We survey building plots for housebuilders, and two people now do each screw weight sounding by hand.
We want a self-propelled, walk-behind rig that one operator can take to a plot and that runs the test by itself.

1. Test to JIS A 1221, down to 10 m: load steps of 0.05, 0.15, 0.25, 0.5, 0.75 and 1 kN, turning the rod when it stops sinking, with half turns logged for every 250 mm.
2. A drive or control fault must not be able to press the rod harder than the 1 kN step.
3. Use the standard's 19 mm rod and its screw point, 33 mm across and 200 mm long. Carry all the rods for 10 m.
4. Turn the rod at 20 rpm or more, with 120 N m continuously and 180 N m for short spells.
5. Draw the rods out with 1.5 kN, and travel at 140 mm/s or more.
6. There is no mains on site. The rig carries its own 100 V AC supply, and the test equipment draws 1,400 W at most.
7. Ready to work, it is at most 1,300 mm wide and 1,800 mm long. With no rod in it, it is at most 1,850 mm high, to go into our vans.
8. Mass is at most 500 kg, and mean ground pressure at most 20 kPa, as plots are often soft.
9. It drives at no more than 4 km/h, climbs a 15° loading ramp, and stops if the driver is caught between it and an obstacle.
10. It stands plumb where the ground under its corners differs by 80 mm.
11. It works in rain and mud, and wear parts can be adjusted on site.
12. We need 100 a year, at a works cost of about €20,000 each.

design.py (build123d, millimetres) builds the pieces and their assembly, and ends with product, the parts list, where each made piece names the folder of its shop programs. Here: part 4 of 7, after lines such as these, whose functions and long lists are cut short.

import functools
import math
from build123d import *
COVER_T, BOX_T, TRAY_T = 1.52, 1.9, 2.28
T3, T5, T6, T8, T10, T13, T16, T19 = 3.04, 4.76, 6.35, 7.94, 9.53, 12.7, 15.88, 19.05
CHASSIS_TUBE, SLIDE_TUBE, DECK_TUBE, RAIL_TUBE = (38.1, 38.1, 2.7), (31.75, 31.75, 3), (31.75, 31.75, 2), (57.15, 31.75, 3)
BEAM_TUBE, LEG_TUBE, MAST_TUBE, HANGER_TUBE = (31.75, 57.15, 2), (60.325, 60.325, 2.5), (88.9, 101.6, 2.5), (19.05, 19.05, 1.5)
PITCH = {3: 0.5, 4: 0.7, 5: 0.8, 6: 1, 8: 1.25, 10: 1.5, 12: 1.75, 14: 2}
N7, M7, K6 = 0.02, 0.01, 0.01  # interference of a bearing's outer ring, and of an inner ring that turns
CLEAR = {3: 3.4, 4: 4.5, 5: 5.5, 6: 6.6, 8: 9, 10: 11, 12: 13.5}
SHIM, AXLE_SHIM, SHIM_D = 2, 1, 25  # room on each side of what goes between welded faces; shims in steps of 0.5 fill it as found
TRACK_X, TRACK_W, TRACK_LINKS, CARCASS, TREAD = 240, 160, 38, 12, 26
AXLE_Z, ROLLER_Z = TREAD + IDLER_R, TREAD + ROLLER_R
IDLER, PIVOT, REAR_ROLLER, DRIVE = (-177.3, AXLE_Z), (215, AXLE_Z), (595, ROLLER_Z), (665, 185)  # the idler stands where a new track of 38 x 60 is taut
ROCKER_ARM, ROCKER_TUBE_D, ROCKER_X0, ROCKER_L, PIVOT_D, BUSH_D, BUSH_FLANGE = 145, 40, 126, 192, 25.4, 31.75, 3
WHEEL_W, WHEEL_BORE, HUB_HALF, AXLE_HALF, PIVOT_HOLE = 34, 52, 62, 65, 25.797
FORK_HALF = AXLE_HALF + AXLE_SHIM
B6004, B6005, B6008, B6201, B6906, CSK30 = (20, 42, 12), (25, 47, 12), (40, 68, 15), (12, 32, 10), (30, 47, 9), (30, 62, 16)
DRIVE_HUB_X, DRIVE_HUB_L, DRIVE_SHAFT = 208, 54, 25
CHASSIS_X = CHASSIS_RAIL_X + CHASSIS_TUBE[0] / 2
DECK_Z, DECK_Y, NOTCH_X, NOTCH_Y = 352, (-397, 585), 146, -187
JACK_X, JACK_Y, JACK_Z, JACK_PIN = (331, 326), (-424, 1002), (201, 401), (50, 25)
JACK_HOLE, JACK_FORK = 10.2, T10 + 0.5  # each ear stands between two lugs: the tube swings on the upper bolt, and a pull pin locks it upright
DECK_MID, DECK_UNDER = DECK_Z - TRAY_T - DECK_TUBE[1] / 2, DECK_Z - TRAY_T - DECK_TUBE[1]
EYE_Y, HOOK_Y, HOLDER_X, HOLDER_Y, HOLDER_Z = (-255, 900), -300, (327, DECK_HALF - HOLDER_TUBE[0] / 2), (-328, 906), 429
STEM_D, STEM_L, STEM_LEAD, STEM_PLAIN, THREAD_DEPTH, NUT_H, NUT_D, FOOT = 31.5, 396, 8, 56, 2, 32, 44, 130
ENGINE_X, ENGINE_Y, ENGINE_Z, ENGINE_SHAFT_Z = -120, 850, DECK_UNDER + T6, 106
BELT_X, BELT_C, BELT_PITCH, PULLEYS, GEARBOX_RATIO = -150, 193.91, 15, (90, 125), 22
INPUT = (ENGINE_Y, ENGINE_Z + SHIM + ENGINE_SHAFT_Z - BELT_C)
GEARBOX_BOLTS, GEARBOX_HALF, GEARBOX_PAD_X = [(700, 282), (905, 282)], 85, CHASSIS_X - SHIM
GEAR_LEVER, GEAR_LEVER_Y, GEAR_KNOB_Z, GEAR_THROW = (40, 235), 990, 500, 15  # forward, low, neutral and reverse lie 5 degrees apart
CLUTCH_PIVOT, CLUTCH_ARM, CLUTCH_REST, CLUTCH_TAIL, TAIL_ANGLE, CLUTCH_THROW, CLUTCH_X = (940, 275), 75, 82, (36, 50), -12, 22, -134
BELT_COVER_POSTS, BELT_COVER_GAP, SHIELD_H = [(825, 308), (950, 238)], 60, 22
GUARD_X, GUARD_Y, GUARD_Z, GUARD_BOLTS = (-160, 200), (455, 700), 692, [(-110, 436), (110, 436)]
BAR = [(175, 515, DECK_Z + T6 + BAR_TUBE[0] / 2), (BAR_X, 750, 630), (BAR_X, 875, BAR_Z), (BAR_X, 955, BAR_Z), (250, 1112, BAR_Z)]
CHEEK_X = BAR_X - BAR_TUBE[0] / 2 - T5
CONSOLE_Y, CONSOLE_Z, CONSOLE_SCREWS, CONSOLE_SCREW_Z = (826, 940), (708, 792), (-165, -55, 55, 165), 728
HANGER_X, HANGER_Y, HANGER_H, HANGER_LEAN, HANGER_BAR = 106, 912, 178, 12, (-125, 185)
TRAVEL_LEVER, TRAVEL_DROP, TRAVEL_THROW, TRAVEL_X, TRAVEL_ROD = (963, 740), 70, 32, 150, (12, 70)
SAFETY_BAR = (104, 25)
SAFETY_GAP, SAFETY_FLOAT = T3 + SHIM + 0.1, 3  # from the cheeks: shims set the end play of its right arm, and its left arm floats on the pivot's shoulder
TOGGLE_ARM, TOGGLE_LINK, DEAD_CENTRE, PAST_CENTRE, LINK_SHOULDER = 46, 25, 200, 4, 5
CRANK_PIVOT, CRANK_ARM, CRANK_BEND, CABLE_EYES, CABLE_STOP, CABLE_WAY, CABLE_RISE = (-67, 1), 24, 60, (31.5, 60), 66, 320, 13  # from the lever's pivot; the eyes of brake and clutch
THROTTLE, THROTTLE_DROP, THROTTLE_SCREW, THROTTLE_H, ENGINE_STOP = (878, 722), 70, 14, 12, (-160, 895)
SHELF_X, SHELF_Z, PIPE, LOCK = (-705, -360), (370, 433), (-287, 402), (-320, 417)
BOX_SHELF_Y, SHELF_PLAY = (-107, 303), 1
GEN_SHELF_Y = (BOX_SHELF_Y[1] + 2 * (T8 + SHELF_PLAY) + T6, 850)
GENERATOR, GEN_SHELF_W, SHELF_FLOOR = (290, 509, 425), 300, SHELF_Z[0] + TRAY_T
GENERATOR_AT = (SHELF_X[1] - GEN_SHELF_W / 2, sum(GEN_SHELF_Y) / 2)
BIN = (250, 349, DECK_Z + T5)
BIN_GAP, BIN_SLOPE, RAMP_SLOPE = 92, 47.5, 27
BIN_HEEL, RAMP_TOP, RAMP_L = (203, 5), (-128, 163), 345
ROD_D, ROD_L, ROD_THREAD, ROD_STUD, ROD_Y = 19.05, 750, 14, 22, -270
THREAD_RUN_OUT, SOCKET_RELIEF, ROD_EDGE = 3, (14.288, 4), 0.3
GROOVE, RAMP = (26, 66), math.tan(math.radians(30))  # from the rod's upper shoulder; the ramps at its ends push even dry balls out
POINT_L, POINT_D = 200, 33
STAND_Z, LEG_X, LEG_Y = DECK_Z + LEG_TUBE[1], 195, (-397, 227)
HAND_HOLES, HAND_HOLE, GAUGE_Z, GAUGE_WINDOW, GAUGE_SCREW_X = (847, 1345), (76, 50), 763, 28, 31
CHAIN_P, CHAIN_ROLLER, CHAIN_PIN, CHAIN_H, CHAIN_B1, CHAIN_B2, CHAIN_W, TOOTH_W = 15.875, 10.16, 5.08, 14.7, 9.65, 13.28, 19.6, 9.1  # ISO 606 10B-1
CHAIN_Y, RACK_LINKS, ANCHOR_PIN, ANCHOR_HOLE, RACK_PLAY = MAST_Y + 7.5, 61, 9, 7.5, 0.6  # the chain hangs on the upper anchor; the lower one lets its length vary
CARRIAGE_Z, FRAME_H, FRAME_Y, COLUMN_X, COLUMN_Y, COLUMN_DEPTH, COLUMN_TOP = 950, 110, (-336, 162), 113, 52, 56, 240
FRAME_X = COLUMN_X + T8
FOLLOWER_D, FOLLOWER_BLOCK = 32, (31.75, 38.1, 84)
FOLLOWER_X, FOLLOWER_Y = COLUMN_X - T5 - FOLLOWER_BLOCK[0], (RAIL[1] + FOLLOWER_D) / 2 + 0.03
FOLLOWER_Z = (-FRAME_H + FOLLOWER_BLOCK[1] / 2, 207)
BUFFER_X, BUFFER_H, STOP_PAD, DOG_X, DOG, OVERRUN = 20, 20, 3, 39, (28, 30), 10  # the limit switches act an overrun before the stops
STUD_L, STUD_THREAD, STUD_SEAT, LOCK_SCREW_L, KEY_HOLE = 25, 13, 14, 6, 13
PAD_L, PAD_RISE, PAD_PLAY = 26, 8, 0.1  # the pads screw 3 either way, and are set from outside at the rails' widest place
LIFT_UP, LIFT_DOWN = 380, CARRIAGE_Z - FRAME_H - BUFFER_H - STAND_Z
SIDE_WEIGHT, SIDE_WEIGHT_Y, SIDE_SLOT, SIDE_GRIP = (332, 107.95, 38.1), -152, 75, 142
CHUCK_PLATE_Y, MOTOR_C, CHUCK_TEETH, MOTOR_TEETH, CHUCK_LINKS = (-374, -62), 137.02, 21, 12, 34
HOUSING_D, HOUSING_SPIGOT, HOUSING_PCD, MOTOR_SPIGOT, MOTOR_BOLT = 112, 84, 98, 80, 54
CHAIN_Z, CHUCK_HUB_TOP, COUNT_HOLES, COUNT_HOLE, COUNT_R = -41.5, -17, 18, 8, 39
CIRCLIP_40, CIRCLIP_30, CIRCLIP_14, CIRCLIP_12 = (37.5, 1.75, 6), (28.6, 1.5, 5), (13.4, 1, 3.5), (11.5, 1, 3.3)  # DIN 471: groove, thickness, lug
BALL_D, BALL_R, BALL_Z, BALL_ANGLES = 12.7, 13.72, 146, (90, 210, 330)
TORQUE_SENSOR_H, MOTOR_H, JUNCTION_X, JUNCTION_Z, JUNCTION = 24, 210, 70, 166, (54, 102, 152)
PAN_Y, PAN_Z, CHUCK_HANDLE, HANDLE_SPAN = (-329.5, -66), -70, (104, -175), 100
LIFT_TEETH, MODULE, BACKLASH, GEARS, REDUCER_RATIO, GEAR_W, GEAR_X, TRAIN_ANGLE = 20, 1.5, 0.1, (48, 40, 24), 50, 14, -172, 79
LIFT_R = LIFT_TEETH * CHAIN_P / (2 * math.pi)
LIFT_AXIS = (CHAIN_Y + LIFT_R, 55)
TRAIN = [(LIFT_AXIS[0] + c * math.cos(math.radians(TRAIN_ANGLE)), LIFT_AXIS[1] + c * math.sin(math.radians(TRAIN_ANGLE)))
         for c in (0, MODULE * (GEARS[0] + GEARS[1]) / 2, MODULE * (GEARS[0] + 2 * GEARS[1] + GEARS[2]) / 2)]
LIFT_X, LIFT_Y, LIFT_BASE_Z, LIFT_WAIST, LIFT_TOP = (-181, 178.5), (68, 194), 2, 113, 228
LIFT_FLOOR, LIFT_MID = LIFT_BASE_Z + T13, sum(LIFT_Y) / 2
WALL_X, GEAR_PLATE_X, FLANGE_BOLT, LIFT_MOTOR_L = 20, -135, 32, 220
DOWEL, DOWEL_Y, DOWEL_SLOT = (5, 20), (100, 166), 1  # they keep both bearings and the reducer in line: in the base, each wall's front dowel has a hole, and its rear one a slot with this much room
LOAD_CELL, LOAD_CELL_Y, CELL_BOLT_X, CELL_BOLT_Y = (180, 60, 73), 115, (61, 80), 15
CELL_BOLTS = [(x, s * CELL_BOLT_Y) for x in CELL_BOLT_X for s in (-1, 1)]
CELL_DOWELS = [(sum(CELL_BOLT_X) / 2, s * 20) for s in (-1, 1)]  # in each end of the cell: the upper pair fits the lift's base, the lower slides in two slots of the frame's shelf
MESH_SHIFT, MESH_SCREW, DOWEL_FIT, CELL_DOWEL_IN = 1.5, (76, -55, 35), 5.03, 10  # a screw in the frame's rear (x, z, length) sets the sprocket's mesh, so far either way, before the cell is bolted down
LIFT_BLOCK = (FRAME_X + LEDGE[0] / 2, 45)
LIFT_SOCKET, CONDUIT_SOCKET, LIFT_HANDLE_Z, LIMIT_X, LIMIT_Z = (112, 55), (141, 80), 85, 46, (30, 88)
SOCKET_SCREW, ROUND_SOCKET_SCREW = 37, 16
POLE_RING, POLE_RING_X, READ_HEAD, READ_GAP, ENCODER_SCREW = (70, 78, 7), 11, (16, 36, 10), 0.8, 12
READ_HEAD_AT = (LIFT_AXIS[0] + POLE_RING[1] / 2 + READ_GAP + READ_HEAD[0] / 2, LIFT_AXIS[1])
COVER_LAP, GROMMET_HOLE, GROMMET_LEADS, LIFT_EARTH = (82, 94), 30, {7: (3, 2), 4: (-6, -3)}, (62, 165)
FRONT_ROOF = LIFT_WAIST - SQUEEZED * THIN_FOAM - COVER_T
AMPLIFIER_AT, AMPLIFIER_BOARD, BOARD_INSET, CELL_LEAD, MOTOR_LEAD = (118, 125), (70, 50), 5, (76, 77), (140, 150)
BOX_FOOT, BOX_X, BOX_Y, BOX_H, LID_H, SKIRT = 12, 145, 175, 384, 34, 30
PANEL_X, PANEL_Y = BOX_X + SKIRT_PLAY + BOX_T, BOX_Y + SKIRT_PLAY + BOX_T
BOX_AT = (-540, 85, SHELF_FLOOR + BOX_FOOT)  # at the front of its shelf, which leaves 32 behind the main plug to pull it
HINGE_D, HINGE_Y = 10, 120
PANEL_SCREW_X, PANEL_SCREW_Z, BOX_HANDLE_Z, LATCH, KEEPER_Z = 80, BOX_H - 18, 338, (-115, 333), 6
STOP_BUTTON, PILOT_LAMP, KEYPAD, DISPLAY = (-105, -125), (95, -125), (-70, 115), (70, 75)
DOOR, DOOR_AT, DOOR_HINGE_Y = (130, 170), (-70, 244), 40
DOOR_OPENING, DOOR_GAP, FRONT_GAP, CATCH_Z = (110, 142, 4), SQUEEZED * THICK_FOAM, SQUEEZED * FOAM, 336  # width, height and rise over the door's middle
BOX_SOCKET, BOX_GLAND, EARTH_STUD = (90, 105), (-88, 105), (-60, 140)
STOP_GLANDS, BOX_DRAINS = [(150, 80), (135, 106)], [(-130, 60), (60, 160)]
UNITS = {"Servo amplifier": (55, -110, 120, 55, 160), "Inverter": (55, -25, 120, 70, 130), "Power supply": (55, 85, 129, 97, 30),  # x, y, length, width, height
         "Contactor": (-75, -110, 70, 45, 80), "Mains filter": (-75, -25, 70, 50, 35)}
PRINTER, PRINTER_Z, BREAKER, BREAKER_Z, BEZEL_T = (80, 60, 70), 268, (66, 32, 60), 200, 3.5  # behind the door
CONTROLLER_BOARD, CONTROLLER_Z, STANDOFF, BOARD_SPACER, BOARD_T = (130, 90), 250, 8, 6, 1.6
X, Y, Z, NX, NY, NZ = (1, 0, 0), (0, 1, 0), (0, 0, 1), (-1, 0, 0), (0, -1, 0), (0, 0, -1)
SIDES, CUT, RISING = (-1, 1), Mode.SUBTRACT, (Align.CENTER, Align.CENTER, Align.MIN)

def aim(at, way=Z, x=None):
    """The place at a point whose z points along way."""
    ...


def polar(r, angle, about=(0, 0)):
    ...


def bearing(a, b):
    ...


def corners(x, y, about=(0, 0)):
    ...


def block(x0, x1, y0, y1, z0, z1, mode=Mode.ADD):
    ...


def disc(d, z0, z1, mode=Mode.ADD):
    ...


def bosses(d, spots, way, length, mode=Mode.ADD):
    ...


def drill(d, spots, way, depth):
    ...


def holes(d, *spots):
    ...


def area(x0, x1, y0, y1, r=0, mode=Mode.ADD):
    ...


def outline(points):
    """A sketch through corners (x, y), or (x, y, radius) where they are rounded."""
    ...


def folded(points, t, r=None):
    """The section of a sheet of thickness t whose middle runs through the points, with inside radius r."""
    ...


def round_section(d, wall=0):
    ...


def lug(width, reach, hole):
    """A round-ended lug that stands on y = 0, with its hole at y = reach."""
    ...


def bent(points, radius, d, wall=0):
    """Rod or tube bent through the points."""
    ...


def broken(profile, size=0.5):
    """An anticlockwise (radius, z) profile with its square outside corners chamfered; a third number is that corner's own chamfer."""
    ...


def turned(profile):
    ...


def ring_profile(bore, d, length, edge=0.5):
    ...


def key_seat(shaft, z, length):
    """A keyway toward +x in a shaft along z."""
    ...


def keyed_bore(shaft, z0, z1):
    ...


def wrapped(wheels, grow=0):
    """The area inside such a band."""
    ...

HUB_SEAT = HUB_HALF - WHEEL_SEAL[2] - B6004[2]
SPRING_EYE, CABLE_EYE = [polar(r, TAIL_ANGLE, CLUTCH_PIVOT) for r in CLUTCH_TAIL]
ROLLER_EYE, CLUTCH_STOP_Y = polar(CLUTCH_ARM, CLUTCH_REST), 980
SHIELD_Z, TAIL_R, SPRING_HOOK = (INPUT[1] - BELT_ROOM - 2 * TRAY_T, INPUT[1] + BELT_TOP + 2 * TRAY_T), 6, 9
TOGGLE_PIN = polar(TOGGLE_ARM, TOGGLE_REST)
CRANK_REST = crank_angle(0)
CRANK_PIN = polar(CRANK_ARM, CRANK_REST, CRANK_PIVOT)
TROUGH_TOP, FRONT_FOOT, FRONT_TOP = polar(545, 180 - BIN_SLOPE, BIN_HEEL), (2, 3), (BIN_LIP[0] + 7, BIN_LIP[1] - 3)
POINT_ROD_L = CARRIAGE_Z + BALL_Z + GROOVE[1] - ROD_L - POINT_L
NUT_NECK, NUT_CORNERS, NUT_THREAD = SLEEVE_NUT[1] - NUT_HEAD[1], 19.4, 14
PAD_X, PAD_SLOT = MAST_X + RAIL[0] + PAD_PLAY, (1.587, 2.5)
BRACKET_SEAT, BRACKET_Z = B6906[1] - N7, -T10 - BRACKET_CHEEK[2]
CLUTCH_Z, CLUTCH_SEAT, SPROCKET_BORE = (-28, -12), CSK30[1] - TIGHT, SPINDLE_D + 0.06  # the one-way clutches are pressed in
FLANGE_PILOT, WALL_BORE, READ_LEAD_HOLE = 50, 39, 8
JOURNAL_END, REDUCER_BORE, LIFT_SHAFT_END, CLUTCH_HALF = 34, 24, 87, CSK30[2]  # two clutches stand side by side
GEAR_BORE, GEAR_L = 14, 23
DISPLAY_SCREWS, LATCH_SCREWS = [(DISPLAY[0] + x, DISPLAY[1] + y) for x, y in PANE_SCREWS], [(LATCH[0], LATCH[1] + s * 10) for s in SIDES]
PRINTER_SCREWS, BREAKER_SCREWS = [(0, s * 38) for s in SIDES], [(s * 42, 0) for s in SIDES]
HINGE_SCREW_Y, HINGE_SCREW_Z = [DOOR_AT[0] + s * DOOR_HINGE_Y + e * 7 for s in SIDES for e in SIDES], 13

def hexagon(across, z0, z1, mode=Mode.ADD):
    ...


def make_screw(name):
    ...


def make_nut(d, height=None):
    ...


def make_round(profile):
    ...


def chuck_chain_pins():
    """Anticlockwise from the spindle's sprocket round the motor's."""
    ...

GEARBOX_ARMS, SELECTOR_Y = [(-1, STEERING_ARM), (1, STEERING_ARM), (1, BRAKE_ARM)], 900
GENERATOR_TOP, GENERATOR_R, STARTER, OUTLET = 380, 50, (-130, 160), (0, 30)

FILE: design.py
def make_generator():
    width, length, height = GENERATOR
    with BuildPart() as p:
        with BuildSketch(Plane.XY.offset(10)):
            RectangleRounded(width, length - 8, 60)
        extrude(amount=GENERATOR_TOP - 10)
        fillet(p.faces().sort_by(Axis.Z)[-1].edges(), GENERATOR_R)
        bosses(40, [(x, y, 0) for x, y in corners(95, 180)], Z, 10)
        bent([(0, -150, GENERATOR_TOP - 14), (0, -100, height - 15), (0, 100, height - 15), (0, 150, GENERATOR_TOP - 14)], 50, 30)
        bosses(60, [(55, -160, GENERATOR_TOP)], Z, 18)
        with BuildSketch(Plane.YZ.offset(-width / 2)):  # the service cover's seam, and its louvres
            area(-62, 184, 70, 300, 16)
            area(-60, 182, 72, 298, 14, CUT)
            with Locations((135, 130)):
                with GridLocations(0, 14, 1, 4):
                    SlotOverall(60, 6)
            with Locations(STARTER):
                RectangleRounded(110, 160, 12)
        extrude(amount=2, mode=CUT)
        with BuildSketch(Plane.YZ.offset(2 - width / 2) * Pos(*STARTER)):  # the starter's grip, and its own engine switch
            with Locations((0, 40)):
                SlotOverall(70, 20)
            with Locations((15, -40)):
                Circle(25)
        extrude(amount=-12)
    return p.part


def make_generator_panel():
    """Its boss is the outlet at the front and the exhaust at the rear."""
    with BuildPart() as p:
        with BuildSketch():
            RectangleRounded(166, 290, 16)
            with Locations(OUTLET):
                with GridLocations(0, 16, 1, 12):
                    SlotOverall(140, 8, mode=CUT)
                Circle(26)
            holes(20, OUTLET)
        extrude(amount=4)
    return p.part


def make_mains_plug():
    with BuildPart() as p:
        turned([(0, 0), (10, 0), (10, 4), (16, 4), (16, 24, 4), (0, 24)])
        bosses(14, [(0, 0, 15)], NX, 36)
    return p.part


STRAP = (24, 2)


def make_generator_strap():
    x, z, foot = GENERATOR[0] / 2 - GENERATOR_R, GENERATOR_TOP - GENERATOR_R, GEN_SHELF_W / 2 - TRAY_T - STRAP[1] - 10
    rounds = [((foot, 40), 10), ((x, z), GENERATOR_R), ((-x, z), GENERATOR_R), ((-foot, 40), 10)]
    with BuildPart() as p:
        with BuildSketch(Plane.XZ):
            add(wrapped(rounds, STRAP[1]) - wrapped(rounds))
            area(-200, 200, 0, 36, mode=CUT)
        extrude(amount=STRAP[0] / 2, both=True)
    return p.part


TRIM_D, TRIM_BORE, TRIM_SLIT = 14, 8, 2


def make_edge_trim(length):
    """Split hose on a sheet's edge, which runs along z; the sheet lies toward -y."""
    with BuildPart() as p:
        extrude(Pos(0, -TRIM_BORE / 2 + 0.2) * round_section(TRIM_D, (TRIM_D - TRIM_BORE) / 2), length)
        block(-TRIM_SLIT / 2, TRIM_SLIT / 2, -TRIM_D, 0, 0, length, CUT)
    return p.part


def make_hammer_head():
    with BuildPart() as p:
        block(-19, 19, -46, 46, 0, 38)
        chamfer(p.edges(), 4)
        disc(20, 0, 38, CUT)
    return p.part


def make_hammer_shaft():
    return make_round([(0, 1), (10, 1), (10, 38), (14, 38), (13, 150), (10, 150), (10, 262), (0, 262)])


def make_hammer_grip():
    return make_round([(10, 150), (14, 150), (15, 255), (17, 272, 4), (0, 272), (0, 262), (10, 262)])


# ======================================================================== bought units of the sounding machine
def make_screw_point():
    """A square pyramid with one right-handed twist."""
    with BuildPart() as p:
        for k in range(17):
            with BuildSketch(Plane.XY.offset(k * 11 - POINT_L)):
                RegularPolygon(min(1 + k * (POINT_D / 2 - 1) / 12, POINT_D / 2 - (k - 12) * 1.9), 4, rotation=22.5 * k)
        loft()
        disc(ROD_D, 176 - POINT_L, 0)
        disc(23, -10, 0)
        disc(ROD_THREAD, 0, ROD_STUD)
    return p.part


def make_plumb_gauge():
    with BuildPart() as p:
        block(-36, 36, -16, 16, 0, 20)
        disc(24, 0, 3, CUT)
        drill(5, [(s * GAUGE_SCREW_X, 0, 0) for s in SIDES], Z, 12)
    return p.part


def make_follower_stud():
    with BuildPart() as p:
        turned([(0, -STUD_L), (6, -STUD_L), (6, STUD_THREAD - STUD_L), (5.99, STUD_THREAD - STUD_L), (5.99, 0), (11, 0), (11, 2), (8, 2), (8, 13.2), (11, 13.2), (11, 15.2), (0, 15.2)])
        hexagon(6, 10, 15.2, CUT)
        hexagon(4, -STUD_L, 5 - STUD_L, CUT)
    return p.part


OVERLOAD_SCREW_L, OVERLOAD_FLANGE = 40, 18


def make_overload_screw():
    with BuildPart() as p:
        turned(broken([(0, -OVERLOAD_SCREW_L), (4, -OVERLOAD_SCREW_L), (4, 0), (OVERLOAD_FLANGE / 2, 0, 0), (OVERLOAD_FLANGE / 2, 2.5), (6.5, 2.5), (6.5, 9), (0, 9)]))
        hexagon(6, 4, 9, CUT)
    return p.part


def make_lock_screw():
    with BuildPart() as p:
        disc(12, 0, LOCK_SCREW_L)
        hexagon(6, 0, LOCK_SCREW_L, CUT)
    return p.part


def make_grommet():
    r, t = GROMMET_HOLE / 2, COVER_T
    with BuildPart() as p:
        turned([(0, 1), (12, 1), (12, -2), (r + 1, -2), (r + 1, 0), (r, 0), (r, t), (r + 3, t), (r + 3, t + 2.5, 1.5), (0, t + 2.5)])
        for d, spot in GROMMET_LEADS.items():
            drill(d, [(*spot, 0)], Z, t + 2.5)
    return p.part


def make_follower_roller():
    r = FOLLOWER_D / 2
    return make_round([(8.05, 2.1), (11.1, 2.1), (11.1, 0.6), (r, 0.6, 0.6), (r, 14.6, 0.6), (11.1, 14.6), (11.1, 13.1), (8.05, 13.1)])


def make_buffer(d, height, thread, stud):
    return make_round([(0, -stud), (thread / 2, -stud), (thread / 2, 0), (d / 2, 0), (d / 2 - 1, height, 2), (0, height)])


def make_stop_pad():
    with BuildPart() as p:
        Box(30, 10, STOP_PAD, align=RISING)
    return p.part


MOTOR_FLANGE, MOTOR_Z, MOTOR_END, CLUTCH_KEY = 132, T8 + TORQUE_SENSOR_H, CHAIN_Z - TOOTH_W / 2 - 0.25, (30, sum(CLUTCH_Z) / 2, 16)
MOTOR_BOLTS = corners(MOTOR_BOLT, MOTOR_BOLT)


def square_flange(size, z0, z1):
    with BuildSketch(Plane.XY.offset(z0)) as s:
        RectangleRounded(size, size, size / 14)
    extrude(s.sketch, z1 - z0)


def make_torque_sensor():
    with BuildPart() as p:
        square_flange(MOTOR_FLANGE, T8, T8 + 10)
        square_flange(MOTOR_FLANGE, MOTOR_Z - 12, MOTOR_Z)
        disc(MOTOR_SPIGOT - 0.2, T8 - 4, MOTOR_Z)
        disc(70, 0, MOTOR_Z, CUT)
        drill(8, [(*q, T8) for q in MOTOR_BOLTS], Z, TORQUE_SENSOR_H)
    return p.part


def make_chuck_motor():
    with BuildPart() as p:
        square_flange(MOTOR_FLANGE, MOTOR_Z, MOTOR_Z + 10)
        turned([(0, MOTOR_Z - 4), (34.95, MOTOR_Z - 4), (34.95, MOTOR_Z), (62, MOTOR_Z), (62, 105, 4), (57, 105), (57, 200), (0, 200)])
        with PolarLocations(0, 28):
            block(55, 66, -1.5, 1.5, 110, 200)
        block(50, JUNCTION_X, -26, 26, 120, 176)
        disc(36.4, 0, 90, CUT)
        drill(CLEAR[8], [(*q, MOTOR_Z) for q in MOTOR_BOLTS], Z, 10)
    return p.part


def make_fan_cowl():
    top = MOTOR_Z + MOTOR_H
    with BuildPart() as p:
        turned([(66.02, 187), (69, 187), (69, top, 16), (0, top), (0, top - 2), (66.02, top - 2, 14)])
        with PolarLocations(0, 16):
            block(22, 50, -2.5, 2.5, top - 3, top, CUT)
    return p.part


def make_chuck_motor_shaft():
    r, groove, end, shoulder = (B6906[0] + K6) / 2, CIRCLIP_30[0] / 2, BRACKET_Z - B6906[2] - 1, B6906[2] - T10
    with BuildPart() as p:
        turned(broken([(0, end), (r, end), (r, MOTOR_END - 1.6, 0), (groove, MOTOR_END - 1.6), (groove, MOTOR_END), (r, MOTOR_END, 0),
                       (r, shoulder), (17, shoulder), (17, 2), (18, 2, 0), (18, 89.8), (0, 89.8)]))
        key_seat(*CLUTCH_KEY)
    return p.part


JUNCTION_FLOOR, JUNCTION_SPLIT, ELBOW, JUNCTION_GLANDS = JUNCTION_Z - JUNCTION[2] / 2, JUNCTION_X + 42, (92, 28, 66), [(84, -32), (84, -10)]


def junction_shell(x0, x1):
    for inset, mode in ((0, Mode.ADD), (2.5, CUT)):
        with BuildPart() as shell:
            Box(*[size - 2 * inset for size in JUNCTION])
            fillet(shell.edges(), 6 - inset)
        add(Pos(JUNCTION_X + JUNCTION[0] / 2, 0, JUNCTION_Z) * shell.part, mode=mode)
    block(x0, x1, -100, 100, 0, 300, Mode.INTERSECT)


def make_junction_box():
    x, y, z = ELBOW
    elbow = [(x, y, JUNCTION_FLOOR + 2.5), ELBOW, (*polar(30, 35, (x, y)), z)]
    with BuildPart() as p:
        junction_shell(JUNCTION_X, JUNCTION_SPLIT)
        drill(19, [(x, y, JUNCTION_FLOOR)], Z, 3)
        bent(elbow, 16, 26, 3.5)
        bosses(14, [(*q, JUNCTION_FLOOR) for q in JUNCTION_GLANDS], NZ, 14)
        drill(4.5, [(*q, JUNCTION_FLOOR + 3) for q in JUNCTION_GLANDS], NZ, 17)
        block(JUNCTION_X + 2, JUNCTION_X + 24, -40, 40, JUNCTION_Z - 12, JUNCTION_Z + 12)  # terminal strip
    return p.part


def make_junction_lid():
    with BuildPart() as p:
        junction_shell(JUNCTION_SPLIT, JUNCTION_X + JUNCTION[0])
        bosses(7, [(JUNCTION_X + JUNCTION[0], *q) for q in corners(40, 65, (0, JUNCTION_Z))], X, 2)
    return p.part


PROBE_L, PROBE_GAP = 30, 1.5


def make_proximity_switch(d):
    return make_round(ring_profile(0, d, PROBE_L))


CELL_SEAT, CELL_PAD, CELL_GRIP = 50, 4, 38


def make_load_cell():
    """Carries the lift's base on its left end, at z = 0, and stands on its right end. Its parallelogram takes the moment of the chain, which pulls 57 off its middle."""
    x, y, h = LOAD_CELL[0] / 2, LOAD_CELL[1] / 2, LOAD_CELL[2]
    half = [(-x, 0), (-CELL_SEAT, 0), (-CELL_SEAT, -CELL_PAD), (x, -CELL_PAD)]
    with BuildPart() as p:
        with BuildSketch(Plane.XZ):
            add(outline(half + [(-u, -h - z) for u, z in half]))
            area(-24, 24, -h / 2 - 14, -h / 2 + 14, mode=CUT)
            holes(28, *corners(24, 12, (0, -h / 2)))
        extrude(amount=y, both=True)
        drill(CLEAR[8], [(-u, v, 0) for u, v in CELL_BOLTS], NZ, h)
        drill(14, [(-u, v, -CELL_GRIP) for u, v in CELL_BOLTS], NZ, h)
        drill(8, [(u, v, -h) for u, v in CELL_BOLTS], Z, 22)
        drill(DOWEL[0], [(-u, v, 0) for u, v in CELL_DOWELS], NZ, CELL_DOWEL_IN)
        drill(DOWEL[0], [(u, v, -h) for u, v in CELL_DOWELS], Z, CELL_DOWEL_IN)
    return p.part


GEAR_KEY, GEAR_OUT, REDUCER_L = (GEAR_BORE, 12, 18), GEAR_PLATE_X - GEAR_X, 94
FLANGE_HOLES = corners(FLANGE_BOLT, FLANGE_BOLT)


def drive_flange(size):
    """A flange on z = 0 with its pilot and four M6 threads."""
    square_flange(size, 0, 14)
    disc(FLANGE_PILOT - 0.04, -3, 0)
    disc(20.2, -3, 30, CUT)
    drill(6, [(*q, 0) for q in FLANGE_HOLES], Z, 14)


def make_reducer():
    with BuildPart() as p:
        turned([(10.1, 14), (39, 14), (39, REDUCER_L, 4), (20.1, REDUCER_L), (20.1, 46), (28.1, 46), (28.1, 38), (10.1, 38)])
        drive_flange(80)
    return p.part


def make_reducer_output():
    with BuildPart() as p:
        disc(40, GEAR_PLATE_X + 38.2, GEAR_PLATE_X + REDUCER_L + 1)
        disc(56, GEAR_PLATE_X + 38.1, GEAR_PLATE_X + 45.9)  # planet carrier
        disc(19, GEAR_PLATE_X + 30.2, GEAR_PLATE_X + 39)
        keyed_bore(REDUCER_BORE, -LIFT_SHAFT_END - 1, 0)
    return p.part


def gear_shaft(inside):
    """A shaft end for one of the gears, which stands on z = 0, and the shaft's profile inside its unit."""
    r, groove = GEAR_BORE / 2, CIRCLIP_14[0] / 2
    with BuildPart() as p:
        turned([(0, -4), (r - 0.5, -4), (r, -3.5), (r, -1.1), (groove, -1.1), (groove, 0), (r, 0), (r, GEAR_L), (10, GEAR_L), *[(q, GEAR_OUT + z) for q, z in inside]])
        key_seat(*GEAR_KEY)
    return p.part


def make_reducer_input():
    return gear_shaft([(10, 29.8), (0, 29.8)])


BRAKE_L, TERMINAL_Z, TERMINAL_TOP = 32, 148, 70


def make_lift_rotor():
    end = LIFT_MOTOR_L
    return gear_shaft([(10, 40), (26, 40), (26, end - 40), (8, end - 40), (8, end + 5), (30, end + 5), (30, end + 10), (8, end + 10), (8, end + BRAKE_L + 14), (0, end + BRAKE_L + 14)])


def terminal_outline(lip=0):
    with BuildSketch() as s:
        RectangleRounded(58 + 2 * lip, 72 + 2 * lip, 8 + lip)
    return s.sketch


def make_lift_motor():
    end = LIFT_MOTOR_L
    with BuildPart() as p:
        turned([(10.1, 14), (48, 14), (48, 40), (46.5, 40), (46.5, end - 30), (48, end - 30), (48, end, 4), (8.1, end), (8.1, end - 30), (26.5, end - 30), (26.5, 30), (10.1, 30)])
        drive_flange(90)
        extrude(Plane.YZ.offset(36) * Pos(0, TERMINAL_Z) * terminal_outline(), TERMINAL_TOP - 36)
        extrude(Plane.YZ.offset(TERMINAL_TOP) * Pos(0, TERMINAL_Z) * terminal_outline(1), 8)  # the terminal box's lid, and its screws
        fillet(p.faces().sort_by(Axis.X)[-1].edges(), 4)
        bosses(6, [(TERMINAL_TOP + 8, *q) for q in corners(21, 28, (0, TERMINAL_Z))[::3]], X, 2)
        bent([(58, 0, TERMINAL_Z - 35), (58, 0, TERMINAL_Z - 54), (58, -18, TERMINAL_Z - 54)], 11, 18)  # elbow gland
    return p.part


def make_lift_brake():
    return make_round([(8.1, 0), (38, 0), (38, BRAKE_L, 2), (8.1, BRAKE_L), (8.1, 10.2), (31, 10.2), (31, 4.8), (8.1, 4.8)])


def make_motor_encoder():
    return make_round([(8.1, 0), (25, 0), (25, 22, 3), (0, 22), (0, 15), (8.1, 15)])


def make_depth_encoder():
    """The head that reads the magnetic ring on the lift sprocket's hub; its back lies on z = 0."""
    with BuildPart() as p:
        with BuildSketch():
            RectangleRounded(*READ_HEAD[:2], 2)
            holes(3, (0, -ENCODER_SCREW), (0, ENCODER_SCREW))
        extrude(amount=-READ_HEAD[2])
    return p.part


def make_socket():
    with BuildPart() as p:
        for x, y, z0, z1, mode in ((43, 22, 0, 6, Mode.ADD), (32, 20, 6, 12, Mode.ADD), (29, 16, -16, 0, Mode.ADD), (27, 14, 2, 12, CUT)):
            with BuildSketch(Plane.XY.offset(z0)):
                RectangleRounded(2 * x, 2 * y, 4)
            extrude(amount=z1 - z0, mode=mode)
        drill(4, [(s * SOCKET_SCREW, 0, 0) for s in SIDES], Z, 6)
    return p.part


def make_lift_socket():
    """The plug holds its sprung cover open."""
    with BuildPart() as p:
        add(make_socket())
        block(-24, 24, -30, -22, 0, 8)
        with Locations(Pos(0, -28, 6) * Rot(-35, 0, 0)):
            block(-34, 34, -44, 0, -3, 7)
            block(-32, 32, -42, -2, -1, 7, CUT)
    return p.part


def make_plug(entry, way):
    with BuildPart() as p:
        for x, y, z0, z1 in ((27, 14.01, 2, 12), (32, 20, 12, 42)):
            with BuildSketch(Plane.XY.offset(z0)):
                RectangleRounded(2 * x, 2 * y, 4)
            extrude(amount=z1 - z0)
        bosses(28, [entry], way, 26)
    return p.part


ROUND_SOCKET_HOLES = corners(ROUND_SOCKET_SCREW, ROUND_SOCKET_SCREW)[::3]


def make_round_socket():
    with BuildPart() as p:
        square_flange(42, 0, 6)
        turned([(0, -14), (11.5, -14), (11.5, 6), (16, 6), (16, 16), (12, 16), (12, 7), (0, 7)])
        drill(4, [(*q, 0) for q in ROUND_SOCKET_HOLES], Z, 6)
    return p.part


def make_round_plug():
    return make_round([(0, 7), (12, 7), (12, 16), (16, 16), (16, 8), (20, 8), (20, 24, 2), (15, 24), (15, 40), (12, 44), (0, 44)])


# ======================================================================== bought units of the control box
def make_unit(name):
    """A drive, supply or switch unit with two ears and two rows of terminals."""
    _, _, length, width, height = UNITS[name]
    with BuildPart() as p:
        Box(length, width, height, align=RISING)
        Box(length + 24, 16, 2, align=RISING)
        drill(CLEAR[4], [(s * (length / 2 + 6), 0, 0) for s in SIDES], Z, 2)
        with Locations((0, 0, height)):
            with GridLocations(10, width - 8, length // 10 - 1, 2):
                Box(7, 8, 14, mode=CUT)
    return p.part


BUTTON_DEPTH = 45


def make_button(cap=9):
    return make_round([(0, -BUTTON_DEPTH), (10, -BUTTON_DEPTH), (10, -14), (11, -14), (11, 0), (15, 0), (15, 7, 1), (13, 7), (13, 7 + cap, 1.5), (0, 7 + cap)])


def make_stop_head():
    return make_round([(13.1, 12), (17, 12), (17, 27, 4), (0, 29), (0, 21), (13.1, 21)])


def make_keypad():
    with BuildPart() as p:
        Box(100, 80, 2, align=RISING)
        with GridLocations(23, 18, 4, 4):
            Box(18, 13, 3.5, align=RISING)
        block(-4, 4, -12, 12, -10, 0)
    return p.part


def make_display():
    with BuildPart() as p:
        block(-50, 50, -80, 80, -16, 0)
        block(-38.5, 38.5, -66.5, 66.5, 0, BOX_T)
        drill(3, [(x - DISPLAY[0], y - DISPLAY[1], 0) for x, y in DISPLAY_SCREWS], NZ, 8)
    return p.part


def make_earth_lug():
    with BuildPart() as p:
        extrude(Pos(0, -8) * lug(8, 8, 4.3), 0.8)
        bosses(4, [(0, -6, 2.2)], NY, 8)
    return p.part


def panel_unit(body, height, screws):
    """A unit whose bezel lies on a panel at z = 0, and is screwed from behind."""
    block(-48, 48, -height / 2, height / 2, -BEZEL_T, 0)
    Box(*body, align=RISING)
    drill(3, [(*q, 0) for q in screws], NZ, BEZEL_T)


def make_printer():
    with BuildPart() as p:
        panel_unit(PRINTER, 90, PRINTER_SCREWS)
        block(-30, 30, 16, 20, -BEZEL_T, 10, CUT)  # paper slot
        block(-13, 13, -22, -19, -BEZEL_T, 10, CUT)  # memory card slot
    return p.part


def make_leakage_breaker():
    with BuildPart() as p:
        panel_unit(BREAKER, 40, BREAKER_SCREWS)
        block(-28, 28, -12, 12, -BEZEL_T, 8, CUT)
        block(-18, -10, -8, 8, -2, 8)  # handle
        bosses(8, [(16, 0, 2)], Z, 6)  # test button
    return p.part


def make_door_leaf(moving):
    """A torque hinge about z; x points to the box and y down."""
    s, t = (-1, 4) if moving else (1, 4 + T5 + DOOR_GAP)
    with BuildPart() as p:
        block(0, t, s * 4.5, s * 19, -12, 12)
        for z0, z1 in [(-4.9, 4.9)] if moving else [(-12, -5), (5, 12)]:
            disc(7.5, z0, z1)
            block(0, 3, 0, s * 5, z0, z1)
        disc(3.05, -5, 5, CUT) if moving else disc(3, -5, 5)
        drill(3, [(0, s * HINGE_SCREW_Z, e * 7) for e in SIDES], X, t)
    return p.part


CATCH_H = DOOR_GAP + T5


def make_catch_post():
    return make_round([(0, 6), (2, 6), (2, 0), (6, 0), (6, CATCH_H), (3, CATCH_H), (3, CATCH_H + 4.1), (5, CATCH_H + 4.1), (5, CATCH_H + 6, 1), (0, CATCH_H + 6)])


def make_door_catch():
    """Its bevelled edges ride up on the door, and press it on its gasket."""
    with BuildPart() as p:
        extrude(Pos(0, 0, CATCH_H) * wrapped([((0, 0), 8), ((0, 17), 6)]), 4)
        sole = p.faces().sort_by(Axis.Z)[0]
        chamfer(sole.edges(), 4, 2, reference=sole)
        block(-1.5, 1.5, 7, 22, CATCH_H + 4, CATCH_H + 13)
        disc(6.1, 0, CATCH_H + 4, CUT)
    return p.part


def make_hinge_pin():
    return make_round([(0, -32), (4.6, -30, 2), (4.6, -0.1), (2.5, -0.1), (2.5, 18), (0, 18)])


def make_hinge_barrel():
    return make_round([(2.55, 0), (HINGE_D / 2, 0), (HINGE_D / 2, 30, 2), (0, 32), (0, 19), (2.55, 19)])


def make_latch():
    with BuildPart() as p:
        block(-10, 10, -18, 18, 0, 6)
        extrude(Plane.YZ * outline([(-26, 6), (16, 6), (16, 14, 3), (-6, 14, 10), (-26, 9)]), 8, both=True)
        reach = BOX_H + KEEPER_Z - LATCH[1] - 8
        bent([(-6, 8, 10), (-12, 8, 10), (-12, 8 - reach, 4), (12, 8 - reach, 4), (12, 8, 10), (6, 8, 10)], 2.5, 2.5)
        drill(4, [(0, z - LATCH[1], 0) for _, z in LATCH_SCREWS], Z, 6)
    return p.part


def make_latch_keeper():
    with BuildPart() as p:
        extrude(Plane.YZ * folded([(20, 0.75), (-2, 0.75), (-2, 11), (4, 11)], 1.5), 8, both=True)
    return p.part


def make_gland():
    with BuildPart() as p:
        turned([(0, -8), (8, -8), (8, 0), (7.6, 0), (7.6, 5.5), (10.6, 5.5), (10.6, 19), (7.6, 25), (0, 25)])
        hexagon(19, 0, 3.5)
        disc(9, -8, 25, CUT)
    return p.part


# ======================================================================== assembly
COPIES, USES, STANDARD = {}, {}, {}
SHARED = {"Shim": ("Gearbox shim", "Engine shim", "Deck shim", "Bar shim"), "Spring pin": ("Jack stop pin", "Sleeve pin"), "Dowel": ("Wall dowel", "Cell dowel"),  # standard parts with several uses
          "Hexagon nut": ("Clamp nut", "Mesh nut"), "End washer": ("Idler washer", "Rocker washer"), "End bolt": ("Idler bolt", "Rocker bolt"),
          "Flange screw": ("Reducer screw", "Lift motor screw"), "Cover screw": ("Lift cover screw", "Gear cover screw", "Hood screw"),
          "Handle screw": ("Cover handle screw", "Box handle screw"), "Socket screw": ("Lift socket screw", "Box socket screw"),
          "Guard screw": ("Guard screw", "Chuck handle screw", "Stop bar screw")}


def copies(use, piece, places, standard=None):
    name, placed = next((name for name, uses in SHARED.items() if use in uses), use), [place * piece for place in places]
    earlier = COPIES.get(name, [])
    COPIES[name], USES[use] = earlier + placed, [f"{name}-{len(earlier) + k + 1}" for k in range(len(placed))]
    if standard:
        STANDARD[name] = {"bought": standard}
    return placed


def screws(name, standard, places):
    return copies(name, make_screw(standard), places, standard)

def nuts(name, d, places):
    return copies(name, make_nut(d), places, f"ISO4032 M{d}")


def up(z):
    return Pos(0, 0, z)


def spun(angle):
    return Rot(0, 0, angle)


def across(x, spot):
    """A place at (y, z) whose z points along +x."""
    return aim((x, *spot), X)


def outward(x, *spots):
    """Places at these (y, z) on the left, then on the right, whose z points away from the middle."""
    return [aim((s * x, *spot), (s, 0, 0)) for s in SIDES for spot in spots]


def under(x, y, z):
    return aim((x, y, z), NZ)


def within(frame, places):
    return [frame * place for place in places]


def on_each(frames, *places):
    return [frame * place for frame in frames for place in places]


ROD_PITCH = (BIN_GAP - TRIM_D + TRAY_T - ROD_D) / 3
ROD_RISE = math.sqrt(ROD_D ** 2 - ROD_PITCH ** 2 / 4)


def stacked_rod(foot, slope, layer, column, start):
    """A rod in the bin, on the sheet that rises from foot."""
    frame = aim((BIN[0] + TRAY_T + BIN_GAP / 2, BIN[1] + foot[0], BIN[2] + foot[1]), (0, *polar(1, 180 - slope)), X)
    return frame * Pos((column - 1.5 + layer % 2 / 2) * ROD_PITCH, (TRAY_T + ROD_D) / 2 + layer * ROD_RISE, start)


def ramp_rod(layer, column):
    """It slides down the ramp until its end meets the trough's underside."""
    wedge, height = math.radians(BIN_SLOPE - RAMP_SLOPE), TRAY_T / 2 + ROD_D + layer * ROD_RISE
    gap = (Vector(RAMP_TOP) - Vector(BIN_HEEL)).dot(Vector(polar(1, 90 - BIN_SLOPE)))
    return stacked_rod(RAMP_TOP, RAMP_SLOPE, layer, column, (height * math.cos(wedge) + gap + TRAY_T / 2) / math.sin(wedge) - 0.5)


def trough_rod(layer, column):
    return stacked_rod(BIN_HEEL, BIN_SLOPE + math.degrees((TRIM_D - TRAY_T) / 2 / math.dist(BIN_HEEL, TROUGH_TOP)), layer, column, TRAY_T / 2 + (1.4, 0.4)[layer])


def side_trims(a, b):
    """Places along the edge from a to b of both of the bin's sides."""
    return [aim((BIN[0] + x, BIN[1] + a[0], BIN[2] + a[1]), (0, b[0] - a[0], b[1] - a[1]), NX) for x in (TRAY_T / 2, BIN_GAP + 1.5 * TRAY_T)]


def names(*what):
    """The copies of these pieces; a copy or a group stands for itself."""
    return [copy for name in what for copy in USES.get(name, [name])]


def share(k, parts, *what):
    """The k-th of so many equal shares of each piece's copies."""
    return [copy for name in what for copy in names(name)[k * len(USES[name]) // parts:(k + 1) * len(USES[name]) // parts]]


def shape_of(copy):
    name, number = copy.rsplit("-", 1)
    return COPIES[name][int(number) - 1]


def xyz(v):
    return [round(c, 4) for c in Vector(v)]


def point(place, *at):
    return xyz((place * Pos(*(at or (0, 0, 0)))).position)


def heading(place, way=Z):
    return xyz((place * Pos(way)).position - place.position)


@functools.cache
def extent(copy):
    return shape_of(copy).bounding_box(optimal=False)


def joined(kind, first, *others):
    """Joins between the copies of a piece and those of the others that lie against them."""
    near = lambda a, b: all(p - 0.5 < s and r - 0.5 < q for p, q, r, s in zip(a.min, a.max, b.min, b.max))
    return [[b, a, kind] for a in names(first) for b in names(*others) if near(extent(a), extent(b))]


def joint(name, kind, on, place, way=Z, **more):
    return {"name": name, "type": kind, "on": on, "moves": name, "at": point(place), "axis": heading(place, way), **more}


OWN, BACK, OUT = "along its own z", "against its own z", "from its side of the machine"


def put(what, way=OWN, travel=80, **more):
    """Steps of the order: one for each way that these copies come from."""
    ways = {}
    for copy in names(*([what] if isinstance(what, str) else what)):
        if way == OUT:
            come = (math.copysign(1, extent(copy).center().X), 0, 0)
        else:
            come = heading(shape_of(copy).location, Z if way == OWN else NZ) if way in (OWN, BACK) else way
        ways.setdefault(tuple(come), []).append(copy)
    return [{"put": these, "from": list(come), "travel": travel, **more} for come, these in ways.items()]


def led(what, *path):
    return [{"put": names(*([what] if isinstance(what, str) else what)), "path": [list(move) for move in path]}]


def laid(what, how):
    return [{"put": [copy], "in_place": how} for copy in names(what)]


def group(name, *steps):
    return [{"group": name, "steps": sum(steps, [])}]


def made(material, finish, *pieces, **more):
    return {name: {"folder": name.lower().replace(" ", "_"), "material": material, "finish": finish, **more} for name in pieces}


def bought(what, material, finish, grams, *threads, **more):
    return {"bought": what, "material": material, "finish": finish, "grams": grams, **({"threads": sum(threads, [])} if threads else {}), **more}


def threads(male, d, spots, way, length, pitch=None):
    return [{"male": male, "d": d, "pitch": pitch or PITCH[d], "from": xyz(spot), "to": xyz(Vector(spot) + Vector(way) * length)} for spot in spots]


def rod_threads(length):
    return (threads(FEMALE, ROD_THREAD, [(0, 0, SOCKET_RELIEF[1])], Z, ROD_STUD + 4 - SOCKET_RELIEF[1])
            + threads(MALE, ROD_THREAD, [(0, 0, length + THREAD_RUN_OUT)], Z, ROD_STUD - THREAD_RUN_OUT))


MALE, FEMALE, ORIGIN = True, False, [(0, 0, 0)]
S235, S355, DC01, C45, CRMO, ALUMINIUM = "mild steel S235", "structural steel S355", "steel DC01", "steel C45", "alloy steel 42CrMo4", "aluminium 6061-T6"
CASE_STEEL, SPONGE = "case-hardening steel 16MnCr5", "EPDM foam"
ORANGE, WHITE, BLACK, RED, GREEN, GREY = "#e8801a paint", "#ecebe4 paint", "#1c1d1f paint", "#b8322c paint", "#2f9e62 paint", "#8d9091 paint"
ZINC, BRIGHT, DARK = "zinc steel", "steel", "blackened steel"
MADE = {
    **made(S235, BLACK, "Chassis side", "Chassis rail", "Tension bar", "Outrigger", "Roller arm", "Engine plate", "Bumper"),
    **made(S355, BLACK, "Idler beam", "Idler slide", "Track sprocket", "Sprocket hub"), **made(CRMO, BLACK, "Rocker shaft", "Idler stub"),
    **made(S235, BLACK, "Idler hub", "Roller hub", folder="wheel_hub"),
    **made("cast iron", BLACK, "Idler wheel", "Roller wheel"),
    **made(S235, RED, "Rocker plate", "Rocker tube"),
    **made(S235, BRIGHT, "Idler spacer", "Axle spacer", "Lift spacer", "Spindle spacer", "Sleeve flange", "Upper bearing plate"),
    **made(S235, ZINC, "Clutch arm", "Clutch hub", "Toggle link", "Cable crank"), **made(S235, GREY, "Safety bar"), **made(DC01, "#23402f paint", "Gear gate"),
    **made(DC01, BLACK, "Belt cover", "Belt shield", "Rack tray", "Chain pan"),
    **made(S355, WHITE, "Deck rail", "Deck cross tube", "Deck beam", "Rear beam", "Tie hook", "Deck hoop", "Bin hook", "Strap hook", "Console"),
    **made(S235, WHITE, "Deck plate", "Deck rail cap", "Nose tube", "Notch tube", "Deck lip", "Deck lug", "Corner pad", "Lifting eye",
           "Holder post", "Holder ring", "Jack lug", "Jack rest", "Jack ear", "Jack tube", "Hanger post", "Hanger bar", "Hanger tab", "Shelf arm", "Pipe end bracket", "Pipe bracket", "Shelf pipe",
           "Pipe plug", "Bin foot", "Leg clamp", "Hanger brace", "Rack spigot"),
    **made(DC01, WHITE, "Engine guard", "Guard rib", "Box shelf", "Generator shelf", "Bin side", "Bin trough", "Bin back", "Bin front", "Bin ramp", "Bin pocket"),
    **made(S235, ZINC, "Jack stem", "Jack nut", "Nut handle", "Jack foot", "Clamp block", "Stop bar"),
    **made(S355, GREEN, "Handlebar"), **made(S235, GREEN, "Handlebar foot", "Console cheek", "Console bar", "Travel quadrant"),
    **made(S235, GREY, "Rack post", "Rack frame"),
    **made("felt", "#4c4d4f felt", "Guard blanket"),
    **made("pine", "pine", "Jack pad"),
    **made(CRMO, DARK, "Rod", "Ramp rod", "Trough rod", folder="rod", threads=rod_threads(ROD_L)),
    **made(CRMO, DARK, "Point rod", threads=rod_threads(POINT_ROD_L)),
    **made(S235, ORANGE, "Stand leg", "Stand tie", "Rod guide", "Mast foot", "Mast cap", "Mast handle", "Rail end", "Chain anchor", "Limit dog", "Guide column",
           "Guide cap", "Follower block", "Frame side", "Frame front", "Frame rear", "Frame shelf", "Frame ledge", "Overload lug", "Side weight", "Front weight", "Front block", "Leg sleeve"),
    **made(ALUMINIUM, ORANGE, "Lift base", "Gear plate", "End plate"),
    **made(ALUMINIUM, "aluminium", "Left bearing wall", "Right bearing wall", "Dust cap", "Chuck plate", "Chuck housing", "Lower bearing plate", "Bracket cheek"),
    **made(DC01, ORANGE, "Lift front", "Lift cover", "Gear cover", "Vent hood", "Box wall", "Box flange", "Box rail", "Box floor", "Printer plate", "Box front", "Box panel", "Hinge post", "Box lid"),
    **made(S235, WHITE, "Nose sleeve", "Deck sleeve", folder="bolt_sleeve"), **made(S235, ORANGE, "Tie sleeve", folder="bolt_sleeve"),
    **made(S235, ORANGE, "Mast", inside=DARK), **made(S355, DARK, "Mast rail"), **made(S355, ORANGE, "Stand base"),
    **made(S355, "#232a3a paint", "Guard hoop", "Guard arm", "Guard bar", "Guard foot"),
    **made("stainless steel 304", "stainless steel", "Weight handle"),
    **made("phosphor bronze", "bronze", "Guide pad", threads=threads(MALE, 12, ORIGIN, Z, PAD_L, 1.5)),
    **made(C45, ZINC, "Follower nut", threads=threads(FEMALE, 12, ORIGIN, Z, NUT_THREAD, 1.5)),
    **made(C45, BRIGHT, "Roller axle", "Gear stud", "Chuck sprocket", "Motor sprocket", "Lift sprocket", "Input gear", "Idler gear", "Motor pinion"),
    **made(CRMO, DARK, "Spindle", "Spindle cap"), **made(CASE_STEEL, DARK, "Release sleeve"), **made(CRMO, BRIGHT, "Lift shaft"),
    **made("spring steel", DARK, "Sleeve spring", "Return spring"),
    **made("acrylic", "#4a2420 plastic", "Printer door"), **made("acrylic", "clear", "Display pane"),
    **made("FR4", "green", "Amplifier board", "Controller board"),
}

if __name__ == "__main__":
    # ---- Frames of the carrier
    forks = [s * TRACK_X + e * (FORK_HALF + T6 / 2) for s in SIDES for e in SIDES]
    idlers, rockers, drive_hubs = outward(TRACK_X, IDLER), outward(ROCKER_X0, PIVOT), outward(DRIVE_HUB_X, DRIVE)
    rollers = outward(TRACK_X, (PIVOT[0] - ROCKER_ARM, ROLLER_Z), (PIVOT[0] + ROCKER_ARM, ROLLER_Z), REAR_ROLLER)
    wheels, wheel_bearings = [aim((0, 0, e * (HUB_HALF - WHEEL_W / 2)), (0, 0, e)) for e in SIDES], [aim((0, 0, e * HUB_SEAT), (0, 0, e)) for e in SIDES]
    wheel_seals = [aim((0, 0, e * HUB_HALF), (0, 0, -e)) for e in SIDES]
    engine, pulleys = Pos(ENGINE_X, ENGINE_Y, ENGINE_Z + SHIM + ENGINE_SHAFT_Z), [aim((BELT_X, INPUT[0], INPUT[1] + c), X, Z) for c in (BELT_C, 0)]
    belt_cover_x, lug_x = -CHASSIS_X - T5 - TRAY_T - BELT_COVER_GAP - COVER_T, CHASSIS_X + T5 + SHIM + T6 / 2
    clutch_arm, clutch_pivot = across(CLUTCH_X, CLUTCH_PIVOT), aim((-CHASSIS_X - T5, *CLUTCH_PIVOT), NX)
    clutch_roller, cable_spring, return_spring = clutch_arm * under(*ROLLER_EYE, -T6 / 2), Pos(CLUTCH_X, *CABLE_EYE), Pos(CLUTCH_X, SPRING_EYE[0], SHIELD_Z[0])
    gearbox_arms, gear_lever = [aim((s * GEARBOX_HALF, *spot), (s, 0, 0), NZ) for s, spot in GEARBOX_ARMS], Pos(GEAR_LEVER[0], SELECTOR_Y, GEAR_LEVER[1])
    jacks = [(s, e, s * x, y) for e, x, y in zip(SIDES, JACK_X, JACK_Y) for s in SIDES]  # front left, front right, rear left, rear right
    jack_nuts = [Pos(x, y) * (up(JACK_Z[0] - NUT_H) if k == 1 else under(0, 0, JACK_Z[1] + NUT_H)) * spun(a) for k, ((_, _, x, y), a) in enumerate(zip(jacks, (-25, 78, 60, -60)))]
    stem_out, jack_pin_z = JACK_Z[0] - NUT_H - T5, (DECK_UNDER - JACK_PIN[1], DECK_Z + JACK_PIN[1])
    stems = on_each(jack_nuts, spun(-360 * stem_out / STEM_LEAD) * up(-stem_out))
    jack_pins, jack_pivots = [[aim((x + s * (JACK_FORK + T10 / 2), y - e * JACK_PIN[0], z), (s, 0, 0)) for s, e, x, y in jacks] for z in jack_pin_z]
    holders = [aim((s * x, y, HOLDER_Z), NY) for x, y in zip(HOLDER_X, HOLDER_Y) for s in SIDES]
    bar_ends = [aim((s * BAR[4][0], *BAR[4][1:]), (s * (BAR[4][0] - BAR[3][0]), BAR[4][1] - BAR[3][1], 0), NZ) for s in SIDES]
    hanger_lean, throttle, engine_stop = HANGER_H * math.tan(math.radians(HANGER_LEAN)), across(-CHEEK_X, THROTTLE), Pos(*ENGINE_STOP, CONSOLE_Z[1])
    safety_bar, quadrant = across(0, TRAVEL_LEVER) * spun(-TRAVEL_DROP), aim((CHEEK_X, *TRAVEL_LEVER), NX)
    travel_lever, toggle = safety_bar * across(SAFETY_BAR[0], (0, TRAVEL_X)), across(CHEEK_X - SAFETY_GAP - T5, TRAVEL_LEVER)
    toggle_link, cable_crank = toggle * Pos(*TOGGLE_PIN, -LINK_SHOULDER / 2) * spun(bearing(TOGGLE_PIN, CRANK_PIN)), toggle * Pos(*CRANK_PIVOT, T6 / 2) * spun(CRANK_REST)
    bar_pivots = [*outward(CHEEK_X, TRAVEL_LEVER), across(CHEEK_X, TRAVEL_LEVER) * Pos(*CRANK_PIVOT)]
    hanger_top, guard = (HANGER_Y - hanger_lean, CONSOLE_Z[1] + HANGER_H + HANGER_TUBE[1] / 2), Pos(sum(GUARD_X) / 2, GUARD_Y[0], DECK_Z)
    on_pipe, pipe_y = lambda y, way=NY: aim((PIPE[0], y, PIPE[1]), way), (BOX_SHELF_Y[0] - T8, GEN_SHELF_Y[1] + T8)
    generator, rack, rod_bin = Pos(*GENERATOR_AT, SHELF_FLOOR), Pos(*GENERATOR_AT), across(BIN[0] + TRAY_T, BIN[1:])
    generator_panels = [generator * aim((0, e * (GENERATOR[1] / 2 - 4), 175), (0, e, 0), (-e, 0, 0)) for e in SIDES]
    hammer, tie_z = Pos(262, -306, DECK_Z), STAND_Z - 5 - DECK_TUBE[1] / 2

    # ---- Frames of the sounding machine
    carriage = up(CARRIAGE_Z)
    chuck, columns = carriage * Pos(0, ROD_Y), [carriage * spun(a) for a in (180, 0)]
    motor, chain_top = chuck * Pos(0, MOTOR_C), CARRIAGE_Z + LIFT_UP + FRONT_ROOF + COVER_T + STOP_PAD - ANCHOR_PIN
    followers = on_each(columns, *[aim((FOLLOWER_X, e * FOLLOWER_Y, z), NX) for z in FOLLOWER_Z for e in SIDES])
    pads = on_each(columns, *[across(PAD_X, (0, z + PAD_RISE)) for z in FOLLOWER_Z])
    side_weights = [carriage * aim((s * FRAME_X, SIDE_WEIGHT_Y, 0), (s, 0, 0), (0, s, 0)) for s in SIDES]
    front_block = carriage * aim((0, FRAME_Y[0] - T8, 0), NY)
    stop_bar, lift_blocks = carriage * aim((0, FRAME_Y[1] + T8 + T6, 0), NY), [carriage * Pos(s * LIFT_BLOCK[0], LIFT_BLOCK[1]) for s in SIDES]
    pins = chuck_chain_pins()
    spindle = chuck * spun(math.degrees(math.atan2(pins[0].Y, pins[0].X)))
    motor_shaft = motor * spun(math.degrees(math.atan2(pins[11].Y - MOTOR_C, pins[11].X)))
    rods = [spindle * up(BALL_Z + GROOVE[1] - z) for z in (ROD_L + POINT_ROD_L, ROD_L, 0)]
    lift_shaft = carriage * aim((0, *LIFT_AXIS), X, NY) * spun(-math.degrees((chain_top - CARRIAGE_Z - LIFT_AXIS[1]) / LIFT_R))
    gears = [carriage * across(GEAR_X, centre) * spun(TRAIN_ANGLE + k % 2 * 180 / GEARS[k]) for k, centre in enumerate(TRAIN)]
    lift_motor, encoder = carriage * across(GEAR_PLATE_X, TRAIN[2]), carriage * across(WALL_X, READ_HEAD_AT)
    cover_faces = lambda x, z: [carriage * aim((x, y + e * COVER_T, z), (0, e, 0)) for e, y in zip(SIDES, LIFT_Y)]
    round_socket, lift_socket, limits = cover_faces(*CONDUIT_SOCKET)[0], cover_faces(*LIFT_SOCKET)[1], [cover_faces(LIMIT_X, z)[0] for z in LIMIT_Z]
    amplifier = carriage * Pos(*AMPLIFIER_AT, LIFT_FLOOR)
    load_cell, bearing_plates = carriage * Pos(0, LOAD_CELL_Y, LIFT_BASE_Z), [motor * up(-T10), motor * under(0, 0, BRACKET_Z)]
    lift_handles = [carriage * aim((x, LIFT_MID, LIFT_HANDLE_Z), way) for x, way in ((LIFT_X[0] - COVER_T, NX), (LIFT_X[1], X))]
    handle_screws = lambda handle, t: [handle * under(e * HANDLE_SPAN / 2, 0, -t) for e in SIDES]

    # ---- Frames of the control box
    box = Pos(*BOX_AT)
    panel, box_front, controller = box * up(BOX_H), box * across(-BOX_X - BOX_T, (0, 0)), box * aim((BOX_X - STANDOFF, 0, CONTROLLER_Z), NX)
    box_handle, box_socket, box_gland = box * aim((0, -BOX_Y, BOX_HANDLE_Z), NY), *[box * aim((x, BOX_Y, z), Y) for x, z in (BOX_SOCKET, BOX_GLAND)]
    (stop_gland, console_gland), box_frame, door_catch = [box * across(BOX_X, q) for q in STOP_GLANDS], box_front * up(FRONT_GAP), box_front * under(DOOR_AT[0], CATCH_Z, 0)
    panel_screws = [box * aim((s * PANEL_SCREW_X, e * PANEL_Y, PANEL_SCREW_Z), (0, e, 0)) for s in SIDES for e in SIDES]
    earths = [box * Pos(*EARTH_STUD, T5), carriage * Pos(*LIFT_EARTH, LIFT_FLOOR) * spun(90)]
